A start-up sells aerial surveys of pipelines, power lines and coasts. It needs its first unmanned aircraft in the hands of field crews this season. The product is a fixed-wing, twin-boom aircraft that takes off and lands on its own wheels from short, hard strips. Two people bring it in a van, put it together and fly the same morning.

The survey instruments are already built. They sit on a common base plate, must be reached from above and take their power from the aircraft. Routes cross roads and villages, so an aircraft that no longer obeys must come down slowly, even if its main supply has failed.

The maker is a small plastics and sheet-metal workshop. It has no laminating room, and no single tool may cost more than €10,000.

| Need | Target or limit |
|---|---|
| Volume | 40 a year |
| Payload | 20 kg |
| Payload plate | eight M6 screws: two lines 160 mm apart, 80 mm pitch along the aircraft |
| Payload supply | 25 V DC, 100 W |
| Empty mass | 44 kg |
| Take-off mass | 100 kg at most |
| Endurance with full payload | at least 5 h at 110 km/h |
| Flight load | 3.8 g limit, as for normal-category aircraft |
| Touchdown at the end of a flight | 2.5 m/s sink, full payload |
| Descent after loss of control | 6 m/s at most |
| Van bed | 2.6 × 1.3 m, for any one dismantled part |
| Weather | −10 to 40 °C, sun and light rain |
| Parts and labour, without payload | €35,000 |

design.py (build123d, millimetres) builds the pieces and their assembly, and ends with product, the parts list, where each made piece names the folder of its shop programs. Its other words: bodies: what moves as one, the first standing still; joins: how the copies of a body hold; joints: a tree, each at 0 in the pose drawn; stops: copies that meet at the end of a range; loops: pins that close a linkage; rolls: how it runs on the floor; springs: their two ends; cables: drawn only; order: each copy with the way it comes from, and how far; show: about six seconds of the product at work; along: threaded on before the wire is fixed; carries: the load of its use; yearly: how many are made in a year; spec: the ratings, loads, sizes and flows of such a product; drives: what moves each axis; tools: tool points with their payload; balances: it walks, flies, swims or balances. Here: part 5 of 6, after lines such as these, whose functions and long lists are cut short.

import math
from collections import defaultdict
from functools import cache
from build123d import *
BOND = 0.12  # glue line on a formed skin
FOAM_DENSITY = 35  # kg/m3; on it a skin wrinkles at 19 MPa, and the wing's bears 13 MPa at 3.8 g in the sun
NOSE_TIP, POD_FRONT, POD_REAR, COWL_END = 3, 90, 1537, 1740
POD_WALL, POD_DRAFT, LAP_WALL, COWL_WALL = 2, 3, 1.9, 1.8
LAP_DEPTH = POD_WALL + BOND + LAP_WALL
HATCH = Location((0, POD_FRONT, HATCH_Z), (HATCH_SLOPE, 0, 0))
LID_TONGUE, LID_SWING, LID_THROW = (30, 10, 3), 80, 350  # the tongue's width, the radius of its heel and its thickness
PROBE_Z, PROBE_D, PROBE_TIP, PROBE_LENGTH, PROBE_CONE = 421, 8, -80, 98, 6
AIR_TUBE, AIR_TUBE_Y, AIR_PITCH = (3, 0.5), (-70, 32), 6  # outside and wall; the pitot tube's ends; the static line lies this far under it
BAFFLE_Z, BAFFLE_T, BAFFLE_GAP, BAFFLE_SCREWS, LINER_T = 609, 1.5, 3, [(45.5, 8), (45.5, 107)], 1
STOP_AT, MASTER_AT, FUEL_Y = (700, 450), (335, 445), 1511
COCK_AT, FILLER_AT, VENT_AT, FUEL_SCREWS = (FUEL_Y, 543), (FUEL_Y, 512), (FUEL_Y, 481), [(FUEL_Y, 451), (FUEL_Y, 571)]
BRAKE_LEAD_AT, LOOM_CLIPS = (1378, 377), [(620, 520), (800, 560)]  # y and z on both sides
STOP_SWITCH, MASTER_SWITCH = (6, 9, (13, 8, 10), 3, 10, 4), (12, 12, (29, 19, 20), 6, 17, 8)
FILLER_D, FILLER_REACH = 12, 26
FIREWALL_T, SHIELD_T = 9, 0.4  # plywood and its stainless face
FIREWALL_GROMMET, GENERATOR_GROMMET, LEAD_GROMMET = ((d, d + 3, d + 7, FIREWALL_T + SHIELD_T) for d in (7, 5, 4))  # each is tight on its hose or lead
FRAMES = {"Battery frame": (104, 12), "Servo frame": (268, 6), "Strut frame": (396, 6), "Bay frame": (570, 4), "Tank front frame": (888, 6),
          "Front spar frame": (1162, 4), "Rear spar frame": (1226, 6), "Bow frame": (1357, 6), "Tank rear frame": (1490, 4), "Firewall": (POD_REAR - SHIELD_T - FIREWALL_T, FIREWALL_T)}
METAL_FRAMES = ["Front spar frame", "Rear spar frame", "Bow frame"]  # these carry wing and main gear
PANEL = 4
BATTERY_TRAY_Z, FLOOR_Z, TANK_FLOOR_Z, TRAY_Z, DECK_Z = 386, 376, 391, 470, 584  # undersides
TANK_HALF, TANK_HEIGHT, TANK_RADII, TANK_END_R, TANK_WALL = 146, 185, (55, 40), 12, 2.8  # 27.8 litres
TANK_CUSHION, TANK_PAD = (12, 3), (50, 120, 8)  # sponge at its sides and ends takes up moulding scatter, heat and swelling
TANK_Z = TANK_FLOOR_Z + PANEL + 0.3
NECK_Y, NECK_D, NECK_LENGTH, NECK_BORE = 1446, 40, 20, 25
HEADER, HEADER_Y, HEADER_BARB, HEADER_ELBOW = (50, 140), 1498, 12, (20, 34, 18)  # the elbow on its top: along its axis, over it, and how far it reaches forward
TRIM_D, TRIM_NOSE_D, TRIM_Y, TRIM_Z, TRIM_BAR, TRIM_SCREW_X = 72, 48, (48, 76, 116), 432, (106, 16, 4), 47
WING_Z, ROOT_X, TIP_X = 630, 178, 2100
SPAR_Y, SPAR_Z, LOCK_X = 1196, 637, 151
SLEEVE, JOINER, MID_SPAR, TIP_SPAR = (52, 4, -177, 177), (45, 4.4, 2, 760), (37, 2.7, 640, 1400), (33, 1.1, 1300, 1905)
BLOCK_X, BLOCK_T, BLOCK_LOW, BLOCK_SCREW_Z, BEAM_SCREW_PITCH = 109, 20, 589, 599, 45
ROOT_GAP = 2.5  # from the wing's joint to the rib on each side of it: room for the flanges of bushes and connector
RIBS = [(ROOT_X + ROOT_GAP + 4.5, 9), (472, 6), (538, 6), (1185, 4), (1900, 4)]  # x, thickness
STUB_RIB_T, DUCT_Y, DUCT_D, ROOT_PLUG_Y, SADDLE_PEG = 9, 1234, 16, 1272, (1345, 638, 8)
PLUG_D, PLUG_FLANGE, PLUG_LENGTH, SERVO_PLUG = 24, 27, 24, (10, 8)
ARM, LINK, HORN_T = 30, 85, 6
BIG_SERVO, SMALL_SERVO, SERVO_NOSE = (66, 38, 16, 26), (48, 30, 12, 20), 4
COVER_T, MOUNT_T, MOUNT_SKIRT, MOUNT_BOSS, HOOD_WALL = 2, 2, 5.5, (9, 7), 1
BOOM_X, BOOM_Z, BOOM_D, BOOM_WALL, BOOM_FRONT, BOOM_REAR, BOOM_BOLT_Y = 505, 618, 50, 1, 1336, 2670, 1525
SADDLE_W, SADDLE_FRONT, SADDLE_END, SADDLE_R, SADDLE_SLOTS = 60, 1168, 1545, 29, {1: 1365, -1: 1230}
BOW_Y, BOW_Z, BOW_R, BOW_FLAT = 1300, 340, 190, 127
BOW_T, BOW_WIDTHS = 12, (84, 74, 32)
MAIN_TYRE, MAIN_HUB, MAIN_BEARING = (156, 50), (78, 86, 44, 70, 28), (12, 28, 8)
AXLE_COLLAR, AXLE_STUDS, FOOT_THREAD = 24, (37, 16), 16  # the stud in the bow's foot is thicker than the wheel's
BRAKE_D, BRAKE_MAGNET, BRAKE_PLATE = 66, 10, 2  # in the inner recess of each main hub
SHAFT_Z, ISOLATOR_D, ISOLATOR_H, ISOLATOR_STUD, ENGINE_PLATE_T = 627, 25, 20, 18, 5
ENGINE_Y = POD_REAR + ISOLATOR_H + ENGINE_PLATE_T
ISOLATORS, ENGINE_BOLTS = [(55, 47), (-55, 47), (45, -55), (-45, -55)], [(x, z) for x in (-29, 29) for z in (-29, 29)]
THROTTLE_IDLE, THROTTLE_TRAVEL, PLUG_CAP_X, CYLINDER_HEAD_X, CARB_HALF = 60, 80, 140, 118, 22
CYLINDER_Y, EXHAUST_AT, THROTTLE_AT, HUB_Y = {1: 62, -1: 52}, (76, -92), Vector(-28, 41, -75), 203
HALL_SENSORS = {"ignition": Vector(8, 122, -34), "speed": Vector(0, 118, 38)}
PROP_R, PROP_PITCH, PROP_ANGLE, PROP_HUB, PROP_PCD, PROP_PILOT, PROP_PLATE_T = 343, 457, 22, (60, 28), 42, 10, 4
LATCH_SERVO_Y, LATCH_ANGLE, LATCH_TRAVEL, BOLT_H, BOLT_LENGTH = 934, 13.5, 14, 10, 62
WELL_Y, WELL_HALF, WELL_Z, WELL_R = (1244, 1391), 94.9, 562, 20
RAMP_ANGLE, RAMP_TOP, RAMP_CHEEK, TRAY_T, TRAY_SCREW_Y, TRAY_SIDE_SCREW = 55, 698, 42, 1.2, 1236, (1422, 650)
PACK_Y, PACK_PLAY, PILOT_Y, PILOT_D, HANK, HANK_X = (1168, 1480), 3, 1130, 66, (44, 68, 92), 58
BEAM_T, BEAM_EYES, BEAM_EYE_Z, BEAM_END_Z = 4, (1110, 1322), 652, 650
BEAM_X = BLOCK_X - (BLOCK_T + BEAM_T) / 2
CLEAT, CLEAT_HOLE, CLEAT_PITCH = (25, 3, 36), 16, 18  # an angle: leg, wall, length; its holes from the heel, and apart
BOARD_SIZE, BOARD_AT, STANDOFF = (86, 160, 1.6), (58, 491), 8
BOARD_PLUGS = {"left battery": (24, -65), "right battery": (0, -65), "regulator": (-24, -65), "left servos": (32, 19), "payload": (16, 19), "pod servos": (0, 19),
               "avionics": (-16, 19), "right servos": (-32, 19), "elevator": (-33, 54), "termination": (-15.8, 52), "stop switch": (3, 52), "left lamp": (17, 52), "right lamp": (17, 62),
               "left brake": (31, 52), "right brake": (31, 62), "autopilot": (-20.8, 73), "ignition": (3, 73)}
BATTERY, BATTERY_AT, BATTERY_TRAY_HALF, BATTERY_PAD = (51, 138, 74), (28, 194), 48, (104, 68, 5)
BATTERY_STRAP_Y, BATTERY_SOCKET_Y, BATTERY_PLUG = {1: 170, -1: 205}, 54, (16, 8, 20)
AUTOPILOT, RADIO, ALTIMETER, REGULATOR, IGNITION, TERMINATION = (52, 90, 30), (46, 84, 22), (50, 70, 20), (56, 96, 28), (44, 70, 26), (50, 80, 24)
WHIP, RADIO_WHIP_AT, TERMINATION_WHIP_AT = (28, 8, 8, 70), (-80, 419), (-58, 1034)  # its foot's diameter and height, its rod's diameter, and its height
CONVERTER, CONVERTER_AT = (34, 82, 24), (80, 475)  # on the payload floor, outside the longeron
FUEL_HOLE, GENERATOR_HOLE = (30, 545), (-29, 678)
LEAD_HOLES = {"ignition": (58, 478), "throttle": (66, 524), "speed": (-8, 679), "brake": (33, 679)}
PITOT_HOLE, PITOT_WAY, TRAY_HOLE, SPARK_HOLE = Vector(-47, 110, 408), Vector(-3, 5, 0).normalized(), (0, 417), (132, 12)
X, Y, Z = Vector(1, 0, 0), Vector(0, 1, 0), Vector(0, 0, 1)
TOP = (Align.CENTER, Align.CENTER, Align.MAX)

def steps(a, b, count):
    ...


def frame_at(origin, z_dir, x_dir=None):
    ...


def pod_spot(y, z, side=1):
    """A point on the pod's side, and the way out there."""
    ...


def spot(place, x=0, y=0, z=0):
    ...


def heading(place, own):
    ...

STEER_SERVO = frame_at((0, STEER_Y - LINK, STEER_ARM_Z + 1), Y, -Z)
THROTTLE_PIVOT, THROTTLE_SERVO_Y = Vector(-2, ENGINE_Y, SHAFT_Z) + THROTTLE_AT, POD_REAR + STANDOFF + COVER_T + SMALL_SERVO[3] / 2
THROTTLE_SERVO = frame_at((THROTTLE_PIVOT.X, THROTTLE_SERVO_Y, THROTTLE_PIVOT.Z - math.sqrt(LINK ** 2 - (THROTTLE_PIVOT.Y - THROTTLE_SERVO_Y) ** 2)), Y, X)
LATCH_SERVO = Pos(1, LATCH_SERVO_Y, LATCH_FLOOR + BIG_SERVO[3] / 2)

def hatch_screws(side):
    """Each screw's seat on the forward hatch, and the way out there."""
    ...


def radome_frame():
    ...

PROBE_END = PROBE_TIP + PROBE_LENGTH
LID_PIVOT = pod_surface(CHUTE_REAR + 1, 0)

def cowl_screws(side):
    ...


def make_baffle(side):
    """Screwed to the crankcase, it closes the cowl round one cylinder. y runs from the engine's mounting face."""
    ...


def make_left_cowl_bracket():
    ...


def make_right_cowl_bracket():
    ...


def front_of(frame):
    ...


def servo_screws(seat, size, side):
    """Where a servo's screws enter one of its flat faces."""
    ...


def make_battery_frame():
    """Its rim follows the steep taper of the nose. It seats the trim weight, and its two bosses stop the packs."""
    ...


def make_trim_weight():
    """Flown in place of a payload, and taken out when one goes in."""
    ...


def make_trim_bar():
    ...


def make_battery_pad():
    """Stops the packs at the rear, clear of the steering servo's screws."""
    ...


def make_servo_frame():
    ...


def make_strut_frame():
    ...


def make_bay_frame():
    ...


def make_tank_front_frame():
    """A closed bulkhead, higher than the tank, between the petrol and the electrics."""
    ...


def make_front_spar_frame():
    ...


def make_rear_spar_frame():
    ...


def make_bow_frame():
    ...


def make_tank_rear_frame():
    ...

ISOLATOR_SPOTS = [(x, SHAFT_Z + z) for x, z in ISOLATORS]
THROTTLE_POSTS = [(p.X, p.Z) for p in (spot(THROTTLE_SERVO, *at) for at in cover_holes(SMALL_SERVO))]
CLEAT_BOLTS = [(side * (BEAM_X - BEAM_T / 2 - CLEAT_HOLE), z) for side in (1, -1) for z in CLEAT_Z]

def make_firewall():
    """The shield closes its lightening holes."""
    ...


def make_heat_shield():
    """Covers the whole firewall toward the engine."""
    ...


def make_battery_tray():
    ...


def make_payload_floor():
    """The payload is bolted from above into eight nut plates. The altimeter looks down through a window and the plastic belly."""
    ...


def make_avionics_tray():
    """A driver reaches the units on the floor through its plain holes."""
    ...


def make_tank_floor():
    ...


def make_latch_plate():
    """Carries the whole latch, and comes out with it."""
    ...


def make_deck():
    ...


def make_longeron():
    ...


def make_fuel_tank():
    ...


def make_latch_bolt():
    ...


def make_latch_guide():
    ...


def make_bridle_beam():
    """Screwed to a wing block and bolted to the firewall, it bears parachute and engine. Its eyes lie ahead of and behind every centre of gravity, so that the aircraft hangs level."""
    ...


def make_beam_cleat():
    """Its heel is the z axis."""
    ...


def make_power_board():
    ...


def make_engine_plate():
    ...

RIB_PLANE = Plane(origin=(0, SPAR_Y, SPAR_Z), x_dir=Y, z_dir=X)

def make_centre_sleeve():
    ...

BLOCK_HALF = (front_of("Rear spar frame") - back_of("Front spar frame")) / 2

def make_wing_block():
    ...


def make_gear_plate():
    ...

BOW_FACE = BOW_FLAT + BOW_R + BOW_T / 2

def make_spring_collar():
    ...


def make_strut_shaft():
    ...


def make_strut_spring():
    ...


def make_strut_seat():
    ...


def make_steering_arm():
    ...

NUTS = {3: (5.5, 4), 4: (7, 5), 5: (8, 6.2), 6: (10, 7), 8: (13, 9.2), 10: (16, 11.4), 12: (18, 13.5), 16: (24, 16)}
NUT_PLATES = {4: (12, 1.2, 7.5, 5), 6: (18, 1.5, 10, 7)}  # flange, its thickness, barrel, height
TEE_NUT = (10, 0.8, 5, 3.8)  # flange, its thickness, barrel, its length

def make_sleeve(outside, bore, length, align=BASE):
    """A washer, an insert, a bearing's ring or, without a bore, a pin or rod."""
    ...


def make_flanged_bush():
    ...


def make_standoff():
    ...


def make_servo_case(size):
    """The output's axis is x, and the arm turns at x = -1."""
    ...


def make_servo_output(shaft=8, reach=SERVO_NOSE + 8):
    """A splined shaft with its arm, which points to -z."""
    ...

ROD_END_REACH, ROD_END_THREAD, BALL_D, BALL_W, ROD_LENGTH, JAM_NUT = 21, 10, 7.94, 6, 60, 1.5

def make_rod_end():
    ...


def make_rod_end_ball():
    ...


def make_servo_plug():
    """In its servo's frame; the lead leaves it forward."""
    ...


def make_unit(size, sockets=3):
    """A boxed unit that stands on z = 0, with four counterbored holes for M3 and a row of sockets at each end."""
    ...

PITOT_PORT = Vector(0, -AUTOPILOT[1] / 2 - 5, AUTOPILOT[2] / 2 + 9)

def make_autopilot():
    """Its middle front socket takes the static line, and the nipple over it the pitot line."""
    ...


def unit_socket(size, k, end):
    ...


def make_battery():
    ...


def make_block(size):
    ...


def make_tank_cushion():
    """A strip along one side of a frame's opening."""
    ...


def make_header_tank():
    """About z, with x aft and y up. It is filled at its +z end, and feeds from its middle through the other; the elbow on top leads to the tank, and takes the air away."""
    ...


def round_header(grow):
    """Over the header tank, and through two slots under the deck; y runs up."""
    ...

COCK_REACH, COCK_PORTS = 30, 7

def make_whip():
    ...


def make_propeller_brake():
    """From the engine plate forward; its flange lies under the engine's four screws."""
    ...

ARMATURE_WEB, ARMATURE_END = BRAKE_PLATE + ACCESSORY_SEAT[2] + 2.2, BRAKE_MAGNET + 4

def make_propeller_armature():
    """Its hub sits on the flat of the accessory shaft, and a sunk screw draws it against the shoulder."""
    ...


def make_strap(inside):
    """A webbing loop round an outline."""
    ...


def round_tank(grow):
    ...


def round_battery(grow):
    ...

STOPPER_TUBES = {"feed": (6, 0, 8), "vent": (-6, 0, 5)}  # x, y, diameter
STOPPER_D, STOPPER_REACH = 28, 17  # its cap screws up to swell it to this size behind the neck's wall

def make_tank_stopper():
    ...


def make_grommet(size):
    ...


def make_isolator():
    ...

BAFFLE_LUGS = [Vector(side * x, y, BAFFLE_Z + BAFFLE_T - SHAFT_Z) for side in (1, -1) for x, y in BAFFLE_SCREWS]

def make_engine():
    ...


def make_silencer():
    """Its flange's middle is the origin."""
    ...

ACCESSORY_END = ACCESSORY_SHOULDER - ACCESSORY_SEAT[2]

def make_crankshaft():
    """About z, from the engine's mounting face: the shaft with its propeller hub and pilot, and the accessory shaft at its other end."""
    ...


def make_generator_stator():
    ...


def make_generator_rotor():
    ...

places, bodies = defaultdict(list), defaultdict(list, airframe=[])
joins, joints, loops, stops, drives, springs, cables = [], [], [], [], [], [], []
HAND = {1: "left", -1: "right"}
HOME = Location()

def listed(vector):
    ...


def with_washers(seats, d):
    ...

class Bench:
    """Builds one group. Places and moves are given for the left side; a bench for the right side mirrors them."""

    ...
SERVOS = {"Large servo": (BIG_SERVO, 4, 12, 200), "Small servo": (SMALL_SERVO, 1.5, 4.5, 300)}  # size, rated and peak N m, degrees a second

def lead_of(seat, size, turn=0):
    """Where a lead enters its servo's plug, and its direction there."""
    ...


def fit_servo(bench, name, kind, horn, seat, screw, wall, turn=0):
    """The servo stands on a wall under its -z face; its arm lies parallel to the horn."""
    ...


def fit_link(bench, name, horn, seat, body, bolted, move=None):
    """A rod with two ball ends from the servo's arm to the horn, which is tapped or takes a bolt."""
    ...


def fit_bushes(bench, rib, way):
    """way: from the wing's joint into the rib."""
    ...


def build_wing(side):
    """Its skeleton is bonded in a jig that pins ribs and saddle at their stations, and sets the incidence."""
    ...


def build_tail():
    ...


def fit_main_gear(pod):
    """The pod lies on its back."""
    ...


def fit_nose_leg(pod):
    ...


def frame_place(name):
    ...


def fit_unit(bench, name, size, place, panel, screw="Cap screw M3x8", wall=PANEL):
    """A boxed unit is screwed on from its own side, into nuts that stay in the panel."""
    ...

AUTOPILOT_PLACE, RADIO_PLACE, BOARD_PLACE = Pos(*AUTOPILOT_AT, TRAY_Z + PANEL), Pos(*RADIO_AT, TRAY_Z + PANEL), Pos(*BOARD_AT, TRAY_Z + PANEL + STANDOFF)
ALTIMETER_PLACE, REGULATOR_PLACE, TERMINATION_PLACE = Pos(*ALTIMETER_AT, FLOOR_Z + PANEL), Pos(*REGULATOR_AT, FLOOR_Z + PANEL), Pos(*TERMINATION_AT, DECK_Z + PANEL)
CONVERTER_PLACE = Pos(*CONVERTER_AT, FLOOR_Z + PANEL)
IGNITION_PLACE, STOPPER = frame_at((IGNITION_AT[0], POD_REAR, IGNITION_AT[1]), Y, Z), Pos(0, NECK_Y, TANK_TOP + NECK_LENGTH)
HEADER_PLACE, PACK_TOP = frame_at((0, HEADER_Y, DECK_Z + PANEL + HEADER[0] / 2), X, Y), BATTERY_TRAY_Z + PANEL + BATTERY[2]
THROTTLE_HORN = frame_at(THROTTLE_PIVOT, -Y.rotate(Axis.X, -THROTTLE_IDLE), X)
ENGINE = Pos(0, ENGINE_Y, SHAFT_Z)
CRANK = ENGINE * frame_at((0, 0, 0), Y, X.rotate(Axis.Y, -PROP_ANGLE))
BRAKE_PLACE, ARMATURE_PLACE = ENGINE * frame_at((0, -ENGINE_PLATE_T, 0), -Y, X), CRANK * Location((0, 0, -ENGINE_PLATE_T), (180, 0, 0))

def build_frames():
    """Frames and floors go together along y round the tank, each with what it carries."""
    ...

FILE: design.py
def trim_screws(over):
    return [(Vector(side * TRIM_SCREW_X, TRIM_Y[2] + over, TRIM_Z), Y) for side in HAND]


def fit_trim_and_packs(pod):
    """Both go in through the forward hatch."""
    trim = Bench()
    trim.put("Trim weight", frame_at((0, TRIM_Y[0], TRIM_Z), Y, X))
    trim.put("Trim bar", frame_at((0, TRIM_Y[2] + TRIM_BAR[2] / 2, TRIM_Z), -Y, X), Y * 10)
    trim.fasten("Button screw M6x12", [(Vector(0, TRIM_Y[2] + TRIM_BAR[2], TRIM_Z), Y)])
    pod.take("trim weight", trim, Y * 85, Z * 160)
    for point, out in trim_screws(TRIM_BAR[2]):
        pod.put("Button screw M4x10", frame_at(point, out), out * 60, Z * 160)
    for side, y in BATTERY_STRAP_Y.items():
        place = Pos(side * BATTERY_AT[0], BATTERY_AT[1], BATTERY_TRAY_Z + PANEL)
        battery = pod.put("Battery", place, Z * 140)
        pod.tie("Battery strap", frame_at((side * BATTERY_AT[0], y, 0), -Y, X), battery, "Battery tray-1")
        pod.put("Battery plug", place * Pos(0, BATTERY_SOCKET_Y, BATTERY[2] - 8), Z * 20, pressed=[battery])


def build_power_unit(deck):
    """The firewall with the engine and all that serves it; each of these comes off from behind."""
    unit, thickness, front = Bench(), FIREWALL_T + SHIELD_T, front_of("Firewall")
    firewall = unit.put("Firewall", frame_place("Firewall"), glued=[deck])
    unit.put("Heat shield", frame_at((0, POD_REAR - SHIELD_T / 2, 0), -Y, X), Y * 10, glued=[firewall])
    for name, spots in (("Firewall grommet", [FUEL_HOLE]), ("Generator grommet", [GENERATOR_HOLE]), ("Lead grommet", LEAD_HOLES.values())):
        unit.fasten(name, [(Vector(x, POD_REAR, z), Y) for x, z in spots], 14)
    for side in HAND:
        unit.put("Beam cleat", frame_at((side * (BEAM_X - BEAM_T / 2), front, BEAM_END_Z), Z * side, -X * side), -Y * 10)
    unit.bolt("Cap screw M5x20", 5, [(Vector(x, POD_REAR, z), Y) for x, z in CLEAT_BOLTS])
    unit.fasten("Lock nut M5", [(Vector(x, front - CLEAT[1], z), -Y) for x, z in CLEAT_BOLTS], 10)
    fit_unit(unit, "Ignition", IGNITION, IGNITION_PLACE, firewall, "Cap screw M3x14", thickness)
    unit.fasten("Standoff", [(Vector(x, POD_REAR, z), Y) for x, z in THROTTLE_POSTS], 10)
    unit.fasten("Button screw M3x14", [(Vector(x, front, z), -Y) for x, z in THROTTLE_POSTS])
    throttle = Bench()
    throttle.put("Small servo cover", THROTTLE_SERVO * Pos(0, 0, -(SMALL_SERVO[3] + COVER_T) / 2))
    fit_servo(throttle, "throttle", "Small servo", THROTTLE_HORN, THROTTLE_SERVO, "Button screw M3x6", COVER_T)
    unit.take("throttle servo", throttle, Y * 30)
    unit.fasten("Button screw M3x5", [(Vector(x, POD_REAR + STANDOFF + COVER_T, z), Y) for x, z in THROTTLE_POSTS])
    for side, hand in HAND.items():
        mount = Bench(side)
        bracket = mount.put(f"{hand.capitalize()} cowl bracket", HOME, Y * 20, glued=[firewall])
        mount.fasten("Insert M4x6", [(point - out * (COWL_WALL + BOND + 0.1), out) for point, out in cowl_screws(1)], pressed=[bracket])
        unit.steps += mount.steps
    unit.fasten("Nut plate M6", [(Vector(x, front, z), Y) for x, z in ISOLATOR_SPOTS], -10, glued=[firewall])
    unit.fasten("Isolator", [(Vector(x, POD_REAR, z), Y) for x, z in ISOLATOR_SPOTS], 24)
    engine = Bench()
    parts = [engine.place("Engine", ENGINE), engine.place("Crankshaft", CRANK, body="propeller"), engine.place("Generator stator", CRANK), engine.place("Generator rotor", CRANK, body="propeller"),
             engine.place("Throttle lever", THROTTLE_HORN, body="throttle lever")]
    engine.fit(parts)
    engine.put("Engine plate", ENGINE * frame_at((0, -ENGINE_PLATE_T / 2, 0), -Y, X), -Y * 20)
    engine.fit([engine.place("Propeller brake", BRAKE_PLACE), engine.place("Propeller armature", ARMATURE_PLACE, body="propeller")], -Y * 20)
    engine.locked("Cap screw M6x16", 6, [(spot(BRAKE_PLACE, *at, BRAKE_PLATE), -Y) for at in ENGINE_BOLTS])
    engine.fasten("Button screw M5x12", [(spot(ARMATURE_PLACE, z=ARMATURE_WEB), -Y)], body="propeller")
    for side, hand in HAND.items():
        air, under = Bench(side), Pos(0, ENGINE_Y, BAFFLE_Z)
        air.put(f"{hand.capitalize()} baffle", under * Pos(0, 0, BAFFLE_T / 2), X * 130, flip=Z)
        air.fasten("Cap screw M3x8", [(spot(under, *at), -Z) for at in BAFFLE_SCREWS])
        air.fasten("Grommet", [(spot(under, *SPARK_HOLE, BAFFLE_T), Z)], 10)
        engine.steps += air.steps
    unit.take("engine", engine, Y * 30)
    nuts = [(Vector(x, ENGINE_Y, z), Y) for x, z in ISOLATOR_SPOTS]
    unit.fasten("Washer M6", nuts, 14)
    unit.fasten("Lock nut M6", with_washers(nuts, 6), 14)
    fit_link(unit, "throttle", THROTTLE_HORN, THROTTLE_SERVO, "throttle lever", False)
    for side, y in CYLINDER_Y.items():  # last, so that the link's screw can be reached
        unit.put("Silencer", ENGINE * Pos(side * EXHAUST_AT[0], y, -42), -Z * 20)
    unit.hinge("throttle", "airframe", "throttle lever", spot(THROTTLE_HORN), X, range=[0, THROTTLE_TRAVEL])
    unit.hinge("propeller", "airframe", "propeller", spot(CRANK, z=HUB_Y - 60), Y)
    drives.append({"joint": "propeller", "by": parts[:2], "rated": 18, "peak": 20, "speed": 7000 * 6})
    return unit


def on_shell(at, side=1):
    """The frame of a point on the pod's side: z points out, y up."""
    point, out = pod_spot(*at, side)
    return frame_at(point, out, Z.cross(out))


def build_nose():
    nose = Bench()
    cone = nose.put("Nose cone")
    nose.put("Static nipple", frame_at((0, 0, PROBE_Z - AIR_PITCH), Z, Y), Y * 20, glued=[cone])
    return nose, cone


def on_panel(at):
    return on_shell(at, -1) * Pos(0, 0, BOND + POD_WALL)


def fit_fuel_panel(pod):
    """Its hoses are drawn out through the opening, and clamped outside."""
    panel, seat = Bench(), lambda at, z=0, way=Z: (spot(on_panel(at), z=z), heading(on_panel(at), way))
    panel.put("Fuel panel")
    for name, at in (("Fuel cock", COCK_AT), ("Filler valve", FILLER_AT)):
        panel.put(name, on_panel(at), seat(at)[1] * 35)
        panel.fasten("Jam nut M12x1", [seat(at, -POD_WALL - 0.3, -Z)], 30)
    panel.fasten("Grommet", [seat(VENT_AT)], 10)
    pod.take("fuel panel", panel, -X * 45)
    pod.fasten("Button screw M4x10", [seat(at) for at in FUEL_SCREWS])


def fit_shells(pod, sleeve):
    shells = []
    for side, hand in HAND.items():
        half, mount = Bench(side), Bench(side)
        shells.append(half.put(f"{hand.capitalize()} pod shell", glued=shells))
        flange = half.put(f"{hand.capitalize()} hatch flange", HATCH, -X * 40, glued=shells[-1:])
        half.fasten("Nut plate M4", [(point - out * (LAP_DEPTH + 0.2), out) for point, out in hatch_screws(1)], -10, glued=[flange])
        if side < 0:
            for name, nut, at in (("Stop switch", "Jam nut M6x0.75", STOP_AT), ("Master switch", "Jam nut M12x1", MASTER_AT)):
                half.fasten(name, [pod_spot(*at)], -34)
                half.fasten(nut, [pod_spot(*at)], 30)
            half.fasten("Nut plate M4", [(point - out * (POD_WALL + 0.2), out) for at in FUEL_SCREWS for point, out in [pod_spot(*at)]], -10, glued=shells[-1:])
        half.fasten("Small grommet", [pod_spot(*BRAKE_LEAD_AT)], 10)
        for at in LOOM_CLIPS:
            half.put("Loom clip", on_shell(at) * Location((0, 0, -POD_WALL - 0.2), (0, 0, 90)), -X * 20, glued=shells[-1:])
        mount.take(f"{hand} shell", half, X * 200)
        joins.extend([shells[-1], f"{name}-1", "glue"] for name in (*FRAMES, "Keel strip"))
        rib = mount.put("Stub rib", Pos(ROOT_X - ROOT_GAP - STUB_RIB_T / 2, 0, 0) * RIB_PLANE.location, X * 20, flip=Z, glued=[shells[-1], sleeve])
        mount.put("Socket", frame_at((ROOT_X, ROOT_PLUG_Y, SPAR_Z), X, Y), X * 30, glued=[rib])
        fit_bushes(mount, rib, -X)
        if side > 0:
            nose, cone = build_nose()
            laps = [mount.put("Bridge", HOME, -X * 30, Z * 80), cone]
            mount.take("nose cone", nose, -X * 30, -Y * 60)
        pod.steps += mount.steps
    joins.extend([lap, shell, "glue"] for lap in laps for shell in shells)
    probe = Bench()
    body = probe.put("Probe", frame_at((0, PROBE_END, PROBE_Z), -Y, X), glued=[cone])
    probe.put("Pitot tube", frame_at((0, 0, PROBE_Z), Z, Y), Y * 100, glued=[body, cone])
    pod.take("probe", probe, -Y * 50)
    for name in ("Gear fairing", "Front drain mast", "Rear drain mast"):
        pod.put(name, HOME, -Z * 90, glued=shells)
    fit_fuel_panel(pod)


def fit_hatches(pod):
    catch = pod.put("Hatch catch", HOME, Y * 50, Z * 120, body="parachute hatch")
    pod.put("Rear deck", HOME, Z * 40, glued=["Firewall-1"])
    tray = pod.put("Parachute tray", HOME, Z * 170)
    pod.fasten("Button screw M3x6", [(Vector(0, TRAY_SCREW_Y, DECK_Z + PANEL + 2), Z)])
    pod.fasten("Button screw M3x5", [(Vector(side * (WELL_HALF - TRAY_T), *TRAY_SIDE_SCREW), -X * side) for side in HAND])
    joins.append([pod.put("Parachute", HOME, Y.rotate(Axis.X, RAMP_ANGLE) * 220), tray, "rests"])
    stowed = [pod.put("Bridle", Pos(side * HANK_X, PILOT_Y, DECK_Z + PANEL), Z * 130) for side in HAND] + [pod.put("Pilot chute", HOME, Z * 140)]
    joins.extend([copy, "Deck-1", "rests"] for copy in stowed)
    rear = Bench(body="parachute hatch")
    lid = rear.put("Parachute hatch", glued=[catch])
    rear.put("Hatch tongue", HOME, -Z * 50, glued=[lid])
    pod.take("parachute hatch", rear, Z * 130, turn={"at": listed(LID_PIVOT), "axis": [-1, 0, 0], "angle": LID_SWING})
    joints.append({"name": "parachute hatch", "type": "turn-slide", "on": "airframe", "moves": "parachute hatch", "at": listed(LID_PIVOT), "axis": [0, 0, 1], "about": [-1, 0, 0],
                   "range": {"slide": [0, LID_THROW], "turn": [0, LID_SWING]}, "comes_out": True, "holds_by": "load", "after": {"latch": LATCH_TRAVEL, "parachute hatch.turn": LID_SWING}})
    front = Bench()
    lid = front.put("Forward hatch", HATCH)
    cover = front.put("Antenna cover", HOME, heading(radome_frame(), Z) * 20, glued=[lid])
    front.put("Antenna", radome_frame() * Pos(0, 0, -8), heading(radome_frame(), -Z) * 120, glued=[cover])
    pod.take("forward hatch", front, heading(HATCH, Z) * 150)
    pod.fasten("Button screw M4x10", hatch_screws(1) + hatch_screws(-1))


def build_aircraft():
    pod, sleeve = build_frames()
    fit_shells(pod, sleeve)
    fit_trim_and_packs(pod)
    cowl = Bench()
    cowl.put("Cowl liner", HOME, -Y * 210, glued=[cowl.put("Cowl")])
    pod.take("cowl", cowl, Y * 280)
    pod.fasten("Button screw M4x8", cowl_screws(1) + cowl_screws(-1))
    pod.put("Propeller", CRANK * Pos(0, 0, HUB_Y), Y * 50, body="propeller")  # clocked so that the stopped engine leaves its blades near level
    pod.put("Propeller plate", CRANK * Pos(0, 0, HUB_Y + PROP_HUB[1]), Y * 20, body="propeller")
    pod.locked("Cap screw M5x45", 5, [(spot(CRANK * Rot(0, 0, angle), PROP_PCD / 2, 0, HUB_Y + PROP_HUB[1] + PROP_PLATE_T), Y) for angle in range(0, 360, 60)], body="propeller")
    fit_main_gear(pod)
    fit_nose_leg(pod)
    for side, hand in HAND.items():
        pod.take(f"{hand} wing", build_wing(side), X * side * 200)
    pod.fasten("Cap screw M6x16", [(Vector(side * LOCK_X, SPAR_Y, SPAR_Z + SLEEVE[0] / 2), Z) for side in HAND], 36)
    pod.take("tail", build_tail(), Y * 240)
    pod.fasten("Cap screw M6x70", [(Vector(side * BOOM_X, BOOM_BOLT_Y, BOOM_Z + SADDLE_R + 1), Z) for side in HAND])
    pod.fasten("Lock nut M6", [(Vector(side * BOOM_X, BOOM_BOLT_Y, BOOM_Z - SADDLE_R - 1), -Z) for side in HAND], 14)
    fit_hatches(pod)
    return pod.steps


def port(place, size, k, end, way):
    """A boxed unit's socket; way is 1 for a cable that leaves it, -1 for one that arrives."""
    return [spot(place, *unit_socket(size, k, end)), heading(place, Y) * end * way]


def board_plug(name, way=Z):
    return [spot(BOARD_PLACE, *BOARD_PLUGS[name], BOARD_SIZE[2] + 10), way]


def loom(side, column, row):
    """Aft through the clips on the payload bay's wall, over the tank's front frame and along the deck."""
    clips = [spot(on_shell(at, side), z=-POD_WALL - 15) for at in LOOM_CLIPS]
    lane = [Vector(side * x, y, DECK_Z + PANEL + high) for x, y, high in ((112, front_of("Tank front frame"), 19), (116, 1050, 12))]
    return [[point + Vector(side * 3.5 * column, 0, 6.5 * row), Y] for point in (*clips, *lane)]


def over_sleeve(x, d):
    """Outside the beams the looms cross sleeve and wing blocks side by side, clear of the parachute."""
    top = SPAR_Z + (BLOCK_HALF if abs(x) < BLOCK_X + BLOCK_T / 2 else SLEEVE[0] / 2)
    return [[(x, SPAR_Y + k * (BLOCK_HALF - 4), top + d / 2 + 0.5), Y] for k in (-1, 1)]


def through_firewall(hole, way=Y):
    return [[(hole[0], y, hole[1]), way] for y in (front_of("Firewall") - 2, POD_REAR + 2)[::round(way.Y)]]


def backward(run):
    return [[point, -way] for point, way in run[::-1]]


def lay_supply():
    """The packs' leads have slack enough to reach the rear station."""
    lay, switch = Bench().cable, on_shell(MASTER_AT, -1)
    terminal = lambda dx, dy, way: [spot(switch, dx, dy, -POD_WALL - MASTER_SWITCH[2][2] - MASTER_SWITCH[5]), heading(switch, Z) * way]
    for side, hand in HAND.items():
        plug = (side * BATTERY_AT[0], BATTERY_AT[1] + BATTERY_SOCKET_Y, PACK_TOP + BATTERY_PLUG[2] - 8)
        lay(5, [plug, Z], (34 + 18 * side, 274, 497), [(74 + 4 * side, 296, 450), -Z], [(74 + 4 * side, 324, 405), Y], [(70 + 4 * side, 350, 455), Z], [(10, 334 + 4 * side, 520), -X],
            (-50, 328, 480 + 6 * side), terminal(5, 5 * side, 1), finish="red rubber")
        lay(5, terminal(-5, 5 * side, -1), (-58, 356, 470 + 6 * side), (-24, 384 - 4 * side, 526), (48 + 12 * side, 404, 526), board_plug(f"{hand} battery", -Z), finish="red rubber")
    lay(4, board_plug("payload"), [(96, 484, 512), X], [(117, 478, 470), -Z], [(110, 428, 418), -Y - Z * 0.4], [(93, 411, 394), -X], port(CONVERTER_PLACE, CONVERTER, 0, -1, -1), finish="red rubber")
    hole = Vector(*TRAY_HOLE, TRAY_Z)
    lay(5, port(REGULATOR_PLACE, REGULATOR, 0, -1, 1), [(-30, 414, 400), X], [hole - X * 4, Z], [(14, 419, 516), X], board_plug("regulator", -Z), finish="red rubber")
    lay(5, [spot(ENGINE, -12, 138, 23), -Y + Z], spot(ENGINE, -20, 112, 42), [(GENERATOR_HOLE[0], ENGINE_Y + 40, GENERATOR_HOLE[1]), -Y], *through_firewall(GENERATOR_HOLE, -Y),
        [(-52, 1497, 676), -X], [(-97, 1492, 674), -X - Y * 0.4], (-122, 1440, 635), [(-124, 1330, 625), -Y], *backward(loom(-1, -1, -1) + over_sleeve(-124, 5)),
        [(-121, 592, 470), -Z], [(-95, 572, 420), X - Y * 0.6 - Z * 0.5], port(REGULATOR_PLACE, REGULATOR, 0, 1, -1))

def lay_looms():
    lay = Bench().cable
    over_tray = lambda side, k: [(side * 45 + 45 * (side > 0), 578, 545 + 5 * k), Y + X * side * (1.5 - side)]
    root = lambda side, dy, dz: [[(side * 128, ROOT_PLUG_Y + dy - 20, SPAR_Z + dz + 12), Y - Z * 0.7], [(side * (ROOT_X - PLUG_LENGTH), ROOT_PLUG_Y + dy, SPAR_Z + dz), X * side]]
    for side, hand in HAND.items():
        lay(6, board_plug(f"{hand} servos"), over_tray(side, 0), *loom(side, 1, 1), *over_sleeve(side * 140.5, 6), *root(side, 0, 5))
        lay(2.5, board_plug(f"{hand} lamp"), over_tray(side, 1), *loom(side, 1, 0), *over_sleeve(side * 136, 2.5), *root(side, -4, -2))
        wall = [spot(on_shell((BRAKE_LEAD_AT[0], z), side), z=-8) for z in (560, 480, 420)]
        grommet = on_shell(BRAKE_LEAD_AT, side)
        edge = [Vector(side * (BOW_FLAT + BOW_R * math.sin(f * math.pi / 2)), BOW_Y + 3.3 + (BOW_WIDTHS[1] * (1 - f) + BOW_WIDTHS[2] * f) / 2, BOW_Z - BOW_R * (1 - math.cos(f * math.pi / 2)))
                for f in steps(0.1, 1, 7)]
        lay(3, board_plug(f"{hand} brake"), over_tray(side, 2), *loom(side, 1, -1), *over_sleeve(side * 133, 3), (side * 134, 1310, 640), (side * 138, BRAKE_LEAD_AT[0] - 8, DECK_Z + 9), *wall,
            [spot(grommet, z=-3), heading(grommet, Z)], [spot(grommet, z=3), heading(grommet, Z)], [(side * 132, BOW_Y + 56, BOW_Z + 10), X * side - Y * 1.5 - Z * 0.5], *edge,
            [(side * BOW_FACE, BOW_Y + 24, MAIN_TYRE[0] / 2 + 14), X * side])
    lay(4, board_plug("elevator"), over_tray(-1, 3), *loom(-1, -1, 1), *over_sleeve(-129, 4), *root(-1, 5, -4))
    lay(4, board_plug("termination"), over_tray(-1, 4), *loom(-1, -1, 0)[:3], [(-101, 1008, DECK_Z + 24), Y], [(-86, 1022, DECK_Z + 20), X], port(TERMINATION_PLACE, TERMINATION, -1, 1, -1))
    stop = on_shell(STOP_AT, -1)
    lay(3, board_plug("stop switch"), over_tray(-1, -1), *loom(-1, 0, -1.4)[:1], (-120, 680, 475), [spot(stop, z=-16), heading(stop, Z)])
    lay(2.5, port(AUTOPILOT_PLACE, AUTOPILOT, 0, 1, 1), [(20, 578, 520), X + Z * 0.5], over_tray(1, -1), *loom(1, -1, 1), *over_sleeve(121.5, 2.5), (114, 1330, 620), [(108, 1415, 598), Y],
        [(72, 1452, 604), Y * 0.3 - X], [(46, HEADER_Y - HEADER[0] / 2, spot(HEADER_PLACE).Z), Y])
    aft = lambda x, hole: [*over_sleeve(x, 4), (x, 1330, 625), [(x + 3, 1470, 600), Y - Z * 0.3], [(x + 3, 1510, 565), -Z], [(hole[0] + 16, 1510, hole[1] + 6), -X - Z * 0.7], *through_firewall(hole)]
    lay(4, board_plug("pod servos"), over_tray(1, 3), *loom(1, -1, -1), *aft(125, LEAD_HOLES["throttle"]), [(48, THROTTLE_SERVO_Y, 526), -X], [(-15, THROTTLE_SERVO_Y, 526), -X],
        lead_of(THROTTLE_SERVO, SMALL_SERVO))
    lay(4, board_plug("ignition"), over_tray(1, 4), *loom(1, -1, 0), *aft(129, LEAD_HOLES["ignition"]), [(66, POD_REAR + 19, 460), -Z], port(IGNITION_PLACE, IGNITION, 1, 1, -1))
    sensor = spot(ENGINE, *HALL_SENSORS["speed"])
    starts = {"speed": [[sensor, Z], [sensor + Vector(-2, -15, 14), -Y]], "brake": [[spot(BRAKE_PLACE, 0, BRAKE_D / 2, BRAKE_MAGNET / 2), Z], [(18, POD_REAR + 16, 678), X]]}
    for k, (name, start) in enumerate(starts.items()):  # to the termination unit, which works without the bus
        x = -106 - 6 * k
        lay(4, *start, *through_firewall(LEAD_HOLES[name], -Y), [(LEAD_HOLES[name][0] - 24, 1500 - 6 * k, 684), -X], [(-92, 1486 - 6 * k, 675), -X - Y * 0.6], (x - 2, 1420, 645), [(x, 1330, 640), -Y],
            *backward(over_sleeve(x, 4)), (x + 4, 1080, 630), [(x + 8, 925, 622), -Y], [(-85 + 3 * k, 898 - 6 * k, 608), X - Z * 0.5], port(TERMINATION_PLACE, TERMINATION, k - 1, -1, -1))


def lay_signals():
    lay = Bench().cable
    for side in HAND:
        lay(5, port(IGNITION_PLACE, IGNITION, 0, side, 1), (side * 95, POD_REAR + 24, 456), (side * 126, ENGINE_Y + 10, 525), [(side * SPARK_HOLE[0], ENGINE_Y + SPARK_HOLE[1], BAFFLE_Z), Z],
            [(side * (PLUG_CAP_X - 9), ENGINE_Y + CYLINDER_Y[side] - 8, SHAFT_Z), Y])
    lay(3, [spot(ENGINE, *HALL_SENSORS["ignition"]), -Z], spot(ENGINE, 28, 95, -95), spot(ENGINE, 56, 25, -170), port(IGNITION_PLACE, IGNITION, -1, 1, -1))
    lay(4, port(TERMINATION_PLACE, TERMINATION, 1, 1, 1), [(-34, 1017, DECK_Z + 19), X], [(-24, 1002, DECK_Z + 24), -Y], [(-24, 925, DECK_Z + 41), -Y], lead_of(LATCH_SERVO, BIG_SERVO, -90))
    lay(4, board_plug("pod servos"), (66, 470, 545), (62, 380, 535), [(56, 300, 478), -Z - Y], lead_of(STEER_SERVO, BIG_SERVO))
    lay(4, board_plug("avionics"), [(22, 540, 524), Y], [(6, 566, 505), -X - Z], port(AUTOPILOT_PLACE, AUTOPILOT, 1, 1, -1))
    lay(3, board_plug("autopilot"), [(8, 568, 516), -X], port(AUTOPILOT_PLACE, AUTOPILOT, 0, 1, -1))
    lay(3, port(AUTOPILOT_PLACE, AUTOPILOT, -1, -1, 1), [(-51, 427, 487), -X], port(RADIO_PLACE, RADIO, 1, -1, -1))
    lay(3, port(AUTOPILOT_PLACE, AUTOPILOT, 1, -1, 1), [Vector(*TRAY_HOLE, TRAY_Z) + X * 4, -Z], port(ALTIMETER_PLACE, ALTIMETER, 0, -1, -1))
    lay(3, [spot(radome_frame(), 0, -24, -16), heading(radome_frame(), -Y)], (-10, 660, 630), (-32, 580, 570), port(AUTOPILOT_PLACE, AUTOPILOT, -1, 1, -1))
    for place, size, end, (x, y) in ((RADIO_PLACE, RADIO, -1, RADIO_WHIP_AT), (TERMINATION_PLACE, TERMINATION, 1, TERMINATION_WHIP_AT)):
        lay(2, port(place, size, 0, end, 1), [(x, y - end * WHIP[0] / 2, spot(place).Z + WHIP[1] / 2), Y * end])
    air = [[(0, AIR_TUBE_Y[1], PROBE_Z), Y], [(-13, 43.5, 420), Y * 0.15 - X], [(-30, 58, 415), Y - X * 0.5], [PITOT_HOLE, PITOT_WAY], [(-60, 140, 409), Y], [(-66, 271, 428), Y], [(-50, 320, 436), Y + Z * 0.5],
           [(-34, 372, 491), Y + Z], [(-30, 401, 512), Y]]
    for drop, end in ((0, PITOT_PORT), (AIR_PITCH, unit_socket(AUTOPILOT, 0, -1))):  # pitot and static
        lay(4, *[[Vector(point) - Z * drop, way] for point, way in air], [spot(AUTOPILOT_PLACE, *end), Y], finish="clear")


def lay_hoses():
    """The filler feeds the tank through the header tank, and so floods and bleeds it. The engine draws by pick-up, header tank and cock.
    The pick-up's weighted filter lies at the rear wall, where the petrol stands in a climb. The hoses to the panel have slack to come out with it."""
    hose = lambda d, *points: Bench().cable(d, *points, finish="yellow rubber")
    tube = lambda name, end, way: [spot(STOPPER, *STOPPER_TUBES[name][:2], end * STOPPER_REACH), way]
    barb = lambda side: [spot(HEADER_PLACE, z=side * (HEADER[1] / 2 + HEADER_BARB)), X * side]
    cock, filler, vent = map(on_panel, (COCK_AT, FILLER_AT, VENT_AT))
    tap = lambda up, way: [spot(cock, 0, up * COCK_PORTS / 2, -COCK_REACH), heading(cock, Z) * way]
    along, high, reach = HEADER_ELBOW
    hose(10, barb(1), [(116, 1503, DECK_Z - 6), -Z], [(100, 1501, 510), -Z - X * 0.4], [(0, 1505, 445), -X], [(-92, 1510, 492), Z - X], [spot(filler, z=-FILLER_REACH), heading(filler, Z)])
    hose(10, tube("feed", 1, Z), [spot(HEADER_PLACE, -reach - 24, high - 9, along - 9), Y + Z + X * 0.4], [spot(HEADER_PLACE, -reach, high, along), Y])
    hose(10, tube("feed", -1, -Z), [(0, NECK_Y - 10, TANK_Z + 70), -Z], [(0, front_of("Tank rear frame") - 28, TANK_Z + TANK_WALL + 6), Y - Z * 0.4])
    hose(7, barb(-1), [(-107, 1503, DECK_Z + 4), -Z], [(-82, 1500, 563), X], [(-34, 1499, 562), X], [(-12, 1499, 540), -Z], [(-34, 1499, 518), -X], [(-95, 1502, 540), Z * 0.4 - X], tap(1, 1))
    hose(7, tap(-1, -1), [(-90, 1511, 520), X - Z], [(-20, 1509, 472), X], [(FUEL_HOLE[0], 1504, FUEL_HOLE[1] - 22), Z], *through_firewall(FUEL_HOLE), [spot(ENGINE, 14, THROTTLE_AT.Y - 22, -80), Y])
    hose(6, tube("vent", 1, Z), [(-24, 1456, 640), Y * 0.5 - X], [(-68, 1478, 642), Y * 0.4 - X], [(-86, 1492, 624), Y * 0.8 - Z], [(-88, 1517, DECK_Z), -Z], [(-76, 1521, 512), -Z],
         [(-100, 1520, 484), -X - Z * 0.1], *[[spot(vent, z=z), heading(vent, Z)] for z in (-6, 28)])


def lay_bridle():
    """Its four legs of sheathed wire rope run from the beams' eyes into their pouches. They are 610 mm long in front and 620 behind, and meet over the centre of gravity."""
    for side in HAND:
        bench, (front, rear), top = Bench(side), BEAM_EYES, DECK_Z + PANEL + HANK[2]
        bench.cable(5, [(BEAM_X + BEAM_T, front, BEAM_EYE_Z), -X], [(HANK_X + HANK[0] / 2, front, BEAM_EYE_Z), -X], finish="white fabric")
        bench.cable(5, [(BEAM_X + 1, rear, BEAM_EYE_Z), X - Y * 0.5], [(BEAM_X + 12, rear - 26, BEAM_EYE_Z + 12), Z * 0.5 - Y], [(BEAM_X + 1, rear - 80, 674), -Y], [(BEAM_X, SPAR_Y - 20, 674), -Y],
                    [(HANK_X + HANK[0] / 2, PILOT_Y + 12, top - 10), -X], finish="white fabric")


order = build_aircraft()
lay_supply()
lay_looms()
lay_signals()
lay_hoses()
lay_bridle()

# ---------------------------------------------------------------- Pieces

GREY, OLIVE = "#7b8278 paint", "#7d7c64 paint"


def both(*names):
    return [f"{hand} {name}" for name in names for hand in ("Left", "Right")]


MADE = [
    ("PC-ABS", GREY, [*both("pod shell", "upper wing skin", "lower wing skin", "outer fin skin", "inner fin skin"), "Forward hatch", "Parachute hatch", "Flap skin", "Aileron skin",
                      "Upper stabilizer skin", "Lower stabilizer skin"]),
    ("PC-ABS", "black plastic", both("hatch flange")),
    ("PC-ABS", "black paint", ["Keel strip"]),
    ("PA12", GREY, [*both("boom saddle", "wing tip", "winglet", "rudder"), "Nose cone", "Bridge", "Rear deck", "Cowl", "Gear fairing", "Fuel panel", "Front drain mast", "Rear drain mast", "Fin tip", "Skid", "Stabilizer cap",
                    "End rib", "Hinge rib", "Horn rib"]),
    ("PA12", "#b9bdb0 paint", ["Antenna cover"]),
    ("PA12", "white plastic", [*both("cowl bracket", "flap servo mount", "aileron servo mount", "rudder servo mount"), "Elevator servo mount", "Hatch tongue", "Hatch catch", "Latch guide", "Boom bung",
                               "Boom liner", "Battery frame", "Fin root", "Parachute tray"]),
    ("resin", "#a01c28 plastic", ["Left lens"]),
    ("resin", "#1c7840 plastic", ["Right lens"]),
    ("plywood", "plywood", [*[name for name in list(FRAMES)[1:] if name not in METAL_FRAMES], "Battery tray", "Payload floor", "Avionics tray", "Tank floor", "Deck", "Stub rib", *[f"Wing rib {k + 1}" for k in range(len(RIBS))], "Wing web",
                            "Stabilizer rib", "Stabilizer web", "Fin rib 1", "Fin rib 2", "Fin post"]),
    ("spruce", "spruce", ["Longeron"]),
    ("HDPE", "white plastic", ["Fuel tank"]),
    ("aluminium 7075-T6", "aluminium", ["Centre sleeve", "Joiner", "Middle spar", "Tip spar", "Stabilizer spar", "Boom socket", "Bridle beam", *METAL_FRAMES]),
    ("aluminium 5052-H32", "aluminium", both("baffle")),
    ("aluminium 7075-T6", GREY, ["Boom"]),
    ("aluminium 7075-T6", "black paint", ["Main bow", "Bow clamp"]),
    ("rubber", "black rubber", ["Bow cushion"]),
    ("aluminium 7075-T6", OLIVE, ["Nose leg"]),
    ("aluminium 6061-T6", OLIVE, ["Fork plate"]),
    ("aluminium 6061-T6", GREY, ["Large servo cover", "Small servo cover"]),
    ("aluminium 6061-T6", "aluminium", ["Wing block", "Gear plate", "Engine plate", "Propeller plate", "Strut seat", "Steering arm", "Spring collar", "Hinge lug",
                                        "Latch bolt", "Latch plate", "Lock plug", "Bow spacer", "Main hub", "Nose hub", "Main bearing spacer", "Nose bearing spacer", "Axle spacer", "Fork spacer", "Boom spacer",
                                        "Incidence bush", "Trim bar", "Beam cleat"]),
    ("mild steel S235", "zinc steel", ["Trim weight"]),
    ("foam", "black rubber", ["Battery pad"]),
    ("stainless steel 304", "stainless steel", ["Probe", "Pitot tube", "Static nipple", "Heat shield", "Bow sleeve", "Wing hinge wire", "Elevator hinge wire", "Rudder hinge wire"]),
    ("alloy steel 42CrMo4", "zinc steel", ["Main axle"]),
    ("alloy steel 42CrMo4", "chrome", ["Strut shaft"]),
    ("spring steel", "zinc steel", ["Strut spring"]),
    ("FR4", "green plastic", ["Power board"]),
]
PITCH = {3: 0.5, 4: 0.7, 5: 0.8, 6: 1}
STANDARDS = {"Cap screw": "ISO4762", "Button screw": "ISO7380", "Washer": "ISO7089", "Lock nut": "ISO10511", "Jam nut": "ISO4035", "Insert": "INSERT", "Dowel": "ISO2338", "Set screw": "ISO4026"}
ENGINE_NAME = "two-stroke flat twin petrol motor 170 cc 13 kW with silencers, 400 W generator, accessory shaft and two Hall sensors"
ROD_END_NAME, CONNECTOR_NAME = "female rod end M3, right-hand, bore 3, 2.4 kN", "blind-mate circular connector 24 mm with floating insert, keyed, 8 poles, 13 A"
BRAKE_NAME, FOAM_NAME = "electromagnetic wheel brake 66 mm, 24 V 12 W, 5 N m", f"two-part rigid polyurethane foaming resin {FOAM_DENSITY} kg/m3"
STOP_BRAKE_NAME, CHUTE_NAME = "flanged electromagnetic brake 66 mm, 24 V 12 W, 5 N m", "recovery parachute for 90 kg"
FOAM_LITRES = {"inner wing foam": 5.5, "outer wing foam": 15.6, "fin foam": 0.6, "Ventral foam": 0.35, "Stabilizer foam": 4.95, "Flap foam": 0.5, "Aileron foam": 0.8}


def threads(d, starts, run, male=False, pitch=None):
    return [{"male": male, "d": d, "pitch": pitch or PITCH[d], "from": listed(start), "to": listed(Vector(start) + run)} for start in starts]


def bought(name, material, finish, grams, *tapped):
    return {"bought": name, "material": material, "finish": finish, "grams": grams, **({"threads": sum(tapped, [])} if tapped else {})}


def boxed(name, grams):
    return bought(name, "aluminium", "black paint", grams)


def servo_pieces(kind, grams):
    size, rated, *_ = SERVOS[kind]
    name = f"sealed brushless servo actuator {size[3]} mm, 24 V, {rated} N m, CAN"
    return {kind: bought(name, "aluminium", "black paint", grams, *[threads(3, servo_screws(HOME, size, side), Z * -7 * side) for side in HAND]),
            f"{kind} arm": bought(name, "aluminium", "aluminium", 10, threads(3, [(-HORN_T / 2, 0, -ARM)], X * 4))}


pieces = {name: {"folder": name.lower().replace(" ", "_"), "material": material, "finish": finish} for material, finish, names in MADE for name in names}
pieces.update({name: {"bought": f"{STANDARDS[kind]} {size}"} for name in places for kind, _, size in [name.rpartition(" ")] if kind in STANDARDS})
pieces.update({f"{kind} bearing {ring} ring": {"bought": f"BEARING {number}-2RS", "material": "bearing steel", "finish": "steel"}
               for kind, number in (("Main", 6001), ("Nose", 608)) for ring in ("inner", "outer")})
pieces.update({
    **servo_pieces("Large servo", 250), **servo_pieces("Small servo", 100),
    "Engine": bought(ENGINE_NAME, "aluminium", "aluminium", 2900, threads(6, [(x, 0, z) for x, z in ENGINE_BOLTS], Y * 10), threads(3, BAFFLE_LUGS, Z * 9)),
    "Crankshaft": bought(ENGINE_NAME, "steel", "steel", 700, threads(5, [spot(Rot(0, 0, a), PROP_PCD / 2, 0, HUB_Y) for a in range(0, 360, 60)], Z * -16), threads(5, [(0, 0, ACCESSORY_END)], Z * 14)),
    "Propeller brake": bought(STOP_BRAKE_NAME, "steel", "zinc steel", 185),
    "Propeller armature": bought(STOP_BRAKE_NAME, "steel", "steel", 85),
    "Silencer": bought(ENGINE_NAME, "aluminium", "aluminium", 170),
    "Generator stator": bought(ENGINE_NAME, "copper", "copper", 250),
    "Generator rotor": bought(ENGINE_NAME, "steel", "black paint", 250),
    "Throttle lever": bought(ENGINE_NAME, "steel", "zinc steel", 15, threads(3, [(-HORN_T / 2, 0, -ARM)], X * 4)),
    "Propeller": bought("two-blade carbon pusher propeller 27 x 18 inch", "carbon fibre", "black plastic", 260),
    "Isolator": bought("silicone buffer mount 25 x 20 M6, two studs 18 mm, 70 Shore", "silicone", "grey rubber", 31,
                       threads(6, [(0, 0, 0)], Z * -ISOLATOR_STUD, True), threads(6, [(0, 0, ISOLATOR_H)], Z * ISOLATOR_STUD, True)),
    "Autopilot": boxed("autopilot 24 V 6 W with damped inertial sensors, air data and satellite receiver", 190),
    "Radio": boxed("data radio 24 V 8 W", 120),
    "Termination unit": boxed("flight termination unit 24 V 2 W with its own receiver, watchdog, backup cell, speed input and 0.5 A brake output", 130),
    "Whip": bought("stub antenna 70 mm with self-adhesive foot and coaxial lead", "TPE", "black rubber", 15),
    "Altimeter": boxed("radar altimeter 24 V 2 W with its antenna in its base", 80),
    "Regulator": boxed("generator regulator 25 V 400 W", 220),
    "Payload converter": boxed("step-up and step-down converter, 18 to 32 V in, 25 V 120 W out", 110),
    "Ignition": boxed("twin ignition module 24 V 8 W", 160),
    "Antenna": bought("satellite navigation antenna 48 mm", "ABS", "white plastic", 45),
    "Battery": bought("lithium pack 6S 22.2 V 9 Ah with protection, balancer, thermistor and XT60 socket", "lithium cells", "#2a4a8a plastic", 1200),
    "Battery plug": bought("XT60 plug, 30 A", "PA6", "yellow plastic", 4),
    "Servo plug": bought("angled push-pull plug 8 mm, keyed, 4 poles, 5 A", "PA6", "black plastic", 3),
    "Brake magnet": bought(BRAKE_NAME, "steel", "zinc steel", 150),
    "Brake armature": bought(BRAKE_NAME, "steel", "steel", 55),
    "Header tank": bought("header tank 250 ml with three ports, felt pick-up and low-level switch", "HDPE", "white plastic", 55),
    "Fuel cock": bought("panel fuel cock M12 x 1 for 5 mm hose", "aluminium", "aluminium", 14, threads(FILLER_D, [(0, 0, 0)], Z * -12, True, 1)),
    "Tank cushion": bought("self-adhesive NBR sponge strip 12 x 3", "foam", "black rubber", 1.5),
    "Tank pad": bought("self-adhesive NBR sponge pad 50 x 120 x 8", "foam", "black rubber", 7),
    "Cowl liner": {**bought("self-adhesive heat barrier of aluminised glass cloth, 1 mm, 550 C", "fabric", "aluminium", 40), "flexible": True},
    "Loom clip": bought("self-adhesive cable clip 23 mm", "PA6", "black plastic", 1.5),
    **{piece: bought(FOAM_NAME, "rigid polyurethane", "#d8cfa0 plastic", round(litres * FOAM_DENSITY)) for name, litres in FOAM_LITRES.items() for piece in ([name] if name[0].isupper() else both(name))},
    "Parachute": bought(f"canopy and lines of a {CHUTE_NAME}, packed in their bag", "fabric", "#c86420 fabric", 2400),
    "Pilot chute": bought(f"sprung pilot chute of a {CHUTE_NAME}", "fabric", "#c86420 fabric", 200),
    "Bridle": bought(f"two bridle legs and riser of a {CHUTE_NAME}, sheathed steel wire rope 4 mm, 10 kN, in a pouch", "fabric", "white fabric", 200),
    "Tank stopper": bought("expanding tank stopper for a 25 mm neck, with two tubes", "rubber NBR", "black rubber", 35),
    "Filler valve": bought("self-sealing fuelling valve M12 x 1 for 8 mm hose", "aluminium", "aluminium", 8, threads(FILLER_D, [(0, 0, 0)], Z * -12, True, 1)),
    **{name: {**bought(f"webbing band 25 mm, {length} mm", "webbing", "black fabric", length // 35), "flexible": True} for name, length in (("Tank strap", 1000), ("Battery strap", 300), ("Header strap", 200))},
    "Main tyre": bought("foam-filled aircraft tyre 156 x 50", "rubber", "black rubber", 260),
    "Nose tyre": bought("foam-filled aircraft tyre 106 x 36", "rubber", "black rubber", 100),
    "Bump stop": bought("rubber sleeve 16 x 22 x 21", "rubber", "black rubber", 5),
    "Grommet": bought("rubber grommet 6 x 9 for a 2 mm wall", "rubber FKM", "black rubber", 0.4),
    "Small grommet": bought("rubber grommet 3 x 6 for a 2 mm wall", "rubber NBR", "black rubber", 0.2),
    **{name: bought(f"rubber grommet {size[0]} x {size[1]} for a 9.5 mm wall", "rubber FKM", "black rubber", 1)
       for name, size in (("Firewall grommet", FIREWALL_GROMMET), ("Generator grommet", GENERATOR_GROMMET), ("Lead grommet", LEAD_GROMMET))},
    "Flanged bush": bought("flanged plain bush 16 x 18 x 17, flange 24, plastic", "acetal (POM)", "grey plastic", 1.6),
    **{f"Nut plate M{d}": bought(f"bonded self-locking nut plate M{d}", "stainless steel", "stainless steel", grams, threads(d, [(0, 0, 0)], Z * -NUT_PLATES[d][3])) for d, grams in ((4, 1.5), (6, 4.7))},
    "Tee nut": bought("bonded self-locking tee nut M3, flange 10", "stainless steel", "stainless steel", 0.8, threads(3, [(0, 0, TEE_NUT[1])], Z * -(TEE_NUT[1] + TEE_NUT[3]))),
    "Foot nut M16": bought("self-locking hexagon nut M16 with nylon ring, 24 across flats, 16 high", "steel", "zinc steel", 32, threads(FOOT_THREAD, [(0, 0, 0)], Z * NUTS[FOOT_THREAD][1], pitch=2)),
    **{f"Wedge washer M{d}": bought(f"pair of wedge-locking washers M{d}", "steel", "zinc steel", grams) for d, grams in ((5, 0.5), (6, 0.7))},
    **{f"Spring pin 4x{length}": bought(f"slotted spring pin ISO 8752 4 x {length}, heavy duty, 11.24 kN", "spring steel", "oiled spring steel", grams) for length, grams in ((24, 1.4), (30, 1.8))},
    "Standoff": bought("hexagon standoff M3 x 8, female-female, 5.5 across flats, brass", "brass", "brass", 1.3, threads(3, [(0, 0, 0)], Z * STANDOFF)),
    "Rod end": bought(ROD_END_NAME, "zinc steel", "zinc steel", 4.5, threads(3, [(0, 0, -ROD_END_REACH)], Z * ROD_END_THREAD)),
    "Rod end ball": bought(ROD_END_NAME, "bearing steel", "chrome", 1.5),
    "Push rod": {"bought": f"ROD M3x{ROD_LENGTH}"},
    "Plug": bought(f"plug of a {CONNECTOR_NAME}", "PA6", "black plastic", 16),
    "Socket": bought(f"socket of a {CONNECTOR_NAME}", "PA6", "black plastic", 16),
    "Stop switch": bought("sealed toggle switch M6, 3 A", "brass", "chrome", 5, threads(6, [(0, 0, -2)], Z * 8.8, True, 0.75)),
    "Master switch": bought("sealed toggle switch M12, DPST, 25 A at 28 V", "brass", "chrome", 38, threads(12, [(0, 0, -2)], Z * 11.8, True, 1)),
    **{f"{colour.capitalize()} lamp": bought(f"LED 5 mm {colour}, 24 V 0.3 W, with built-in resistor", "epoxy", f"{colour} plastic", 0.3) for colour in ("red", "green")},
})

if __name__ == "__main__":
    assembly = Compound(children=[
        *[place * make_tank_floor() for place in places["Tank floor"]],  # Tank floor
        *[place * make_fuel_tank() for place in places["Fuel tank"]],  # Fuel tank
        *[place * make_tank_stopper() for place in places["Tank stopper"]],  # Tank stopper
        *[place * make_tank_cushion() for place in places["Tank cushion"]],  # Tank cushion
        *[place * make_block(TANK_PAD) for place in places["Tank pad"]],  # Tank pad
        *[place * make_front_spar_frame() for place in places["Front spar frame"]],  # Front spar frame
        *[place * make_gear_plate() for place in places["Gear plate"]],  # Gear plate
        *[place * make_rear_spar_frame() for place in places["Rear spar frame"]],  # Rear spar frame
        *[place * make_bow_frame() for place in places["Bow frame"]],  # Bow frame
        *[place * make_tank_rear_frame() for place in places["Tank rear frame"]],  # Tank rear frame
        *[place * make_deck() for place in places["Deck"]],  # Deck
        *[place * make_unit(TERMINATION) for place in places["Termination unit"]],  # Termination unit
        *[place * make_whip() for place in places["Whip"]],  # Whip
        *[place * make_header_tank() for place in places["Header tank"]],  # Header tank
        *[place * make_strap(round_header) for place in places["Header strap"]],  # Header strap
        *[place * make_unit(REGULATOR) for place in places["Regulator"]],  # Regulator
        *[place * make_latch_guide() for place in places["Latch guide"]],  # Latch guide
        *[place * make_latch_bolt() for place in places["Latch bolt"]],  # Latch bolt
        *[place * make_latch_plate() for place in places["Latch plate"]],  # Latch plate
        *[place * make_servo_case(SMALL_SERVO) for place in places["Small servo"]],  # Small servo
        *[place * make_servo_output() for place in places["Small servo arm"]],  # Small servo arm
        *[place * make_servo_plug() for place in places["Servo plug"]],  # Servo plug
        *[place * make_sleeve(3, 0, ROD_LENGTH, TOP) for place in places["Push rod"]],  # Push rod
        *[place * make_rod_end() for place in places["Rod end"]],  # Rod end
        *[place * make_rod_end_ball() for place in places["Rod end ball"]],  # Rod end ball
        *[place * make_tank_front_frame() for place in places["Tank front frame"]],  # Tank front frame
        *[place * make_longeron() for place in places["Longeron"]],  # Longeron
        *[place * make_strap(round_tank) for place in places["Tank strap"]],  # Tank strap
        *[place * make_bay_frame() for place in places["Bay frame"]],  # Bay frame
        *[place * make_payload_floor() for place in places["Payload floor"]],  # Payload floor
        *[place * make_unit(ALTIMETER) for place in places["Altimeter"]],  # Altimeter
        *[place * make_unit(CONVERTER, 1) for place in places["Payload converter"]],  # Payload converter
        *[place * make_avionics_tray() for place in places["Avionics tray"]],  # Avionics tray
        *[place * make_autopilot() for place in places["Autopilot"]],  # Autopilot
        *[place * make_unit(RADIO) for place in places["Radio"]],  # Radio
        *[place * make_standoff() for place in places["Standoff"]],  # Standoff
        *[place * make_power_board() for place in places["Power board"]],  # Power board
        *[place * make_strut_frame() for place in places["Strut frame"]],  # Strut frame
        *[place * make_strut_seat() for place in places["Strut seat"]],  # Strut seat
        *[place * make_flanged_bush() for place in places["Flanged bush"]],  # Flanged bush
        *[place * make_spring_collar() for place in places["Spring collar"]],  # Spring collar
        *[place * make_steering_arm() for place in places["Steering arm"]],  # Steering arm
        *[place * make_strut_spring() for place in places["Strut spring"]],  # Strut spring
        *[place * make_strut_shaft() for place in places["Strut shaft"]],  # Strut shaft
        *[place * make_servo_frame() for place in places["Servo frame"]],  # Servo frame
        *[place * make_servo_case(BIG_SERVO) for place in places["Large servo"]],  # Large servo
        *[place * make_servo_output() for place in places["Large servo arm"]],  # Large servo arm
        *[place * make_battery_tray() for place in places["Battery tray"]],  # Battery tray
        *[place * make_battery_frame() for place in places["Battery frame"]],  # Battery frame
        *[place * make_battery_pad() for place in places["Battery pad"]],  # Battery pad
        *[place * make_trim_weight() for place in places["Trim weight"]],  # Trim weight
        *[place * make_trim_bar() for place in places["Trim bar"]],  # Trim bar
        *[place * make_battery() for place in places["Battery"]],  # Battery
        *[place * make_strap(round_battery) for place in places["Battery strap"]],  # Battery strap
        *[place * make_block(BATTERY_PLUG) for place in places["Battery plug"]],  # Battery plug
        *[place * make_centre_sleeve() for place in places["Centre sleeve"]],  # Centre sleeve
        *[place * make_bridle_beam() for place in places["Bridle beam"]],  # Bridle beam
        *[place * make_wing_block() for place in places["Wing block"]],  # Wing block
        *[place * make_firewall() for place in places["Firewall"]],  # Firewall
        *[place * make_heat_shield() for place in places["Heat shield"]],  # Heat shield
        *[place * make_grommet(FIREWALL_GROMMET) for place in places["Firewall grommet"]],  # Firewall grommet
        *[place * make_grommet(GENERATOR_GROMMET) for place in places["Generator grommet"]],  # Generator grommet
        *[place * make_grommet(LEAD_GROMMET) for place in places["Lead grommet"]],  # Lead grommet
        *[place * make_beam_cleat() for place in places["Beam cleat"]],  # Beam cleat
        *[place * make_unit(IGNITION) for place in places["Ignition"]],  # Ignition
        *[place * make_left_cowl_bracket() for place in places["Left cowl bracket"]],  # Left cowl bracket
        *[place * make_right_cowl_bracket() for place in places["Right cowl bracket"]],  # Right cowl bracket
        *[place * make_isolator() for place in places["Isolator"]],  # Isolator
        *[place * make_engine() for place in places["Engine"]],  # Engine
        *[place * make_crankshaft() for place in places["Crankshaft"]],  # Crankshaft
        *[place * make_generator_stator() for place in places["Generator stator"]],  # Generator stator
        *[place * make_generator_rotor() for place in places["Generator rotor"]],  # Generator rotor
        *[place * make_servo_output(6, -THROTTLE_PIVOT.X - CARB_HALF + 12) for place in places["Throttle lever"]],  # Throttle lever
        *[place * make_silencer() for place in places["Silencer"]],  # Silencer
        *[place * make_baffle(1) for place in places["Left baffle"]],  # Left baffle
        *[place * make_baffle(-1) for place in places["Right baffle"]],  # Right baffle
        *[place * make_engine_plate() for place in places["Engine plate"]],  # Engine plate
        *[place * make_propeller_brake() for place in places["Propeller brake"]],  # Propeller brake
        *[place * make_propeller_armature() for place in places["Propeller armature"]],  # Propeller armature
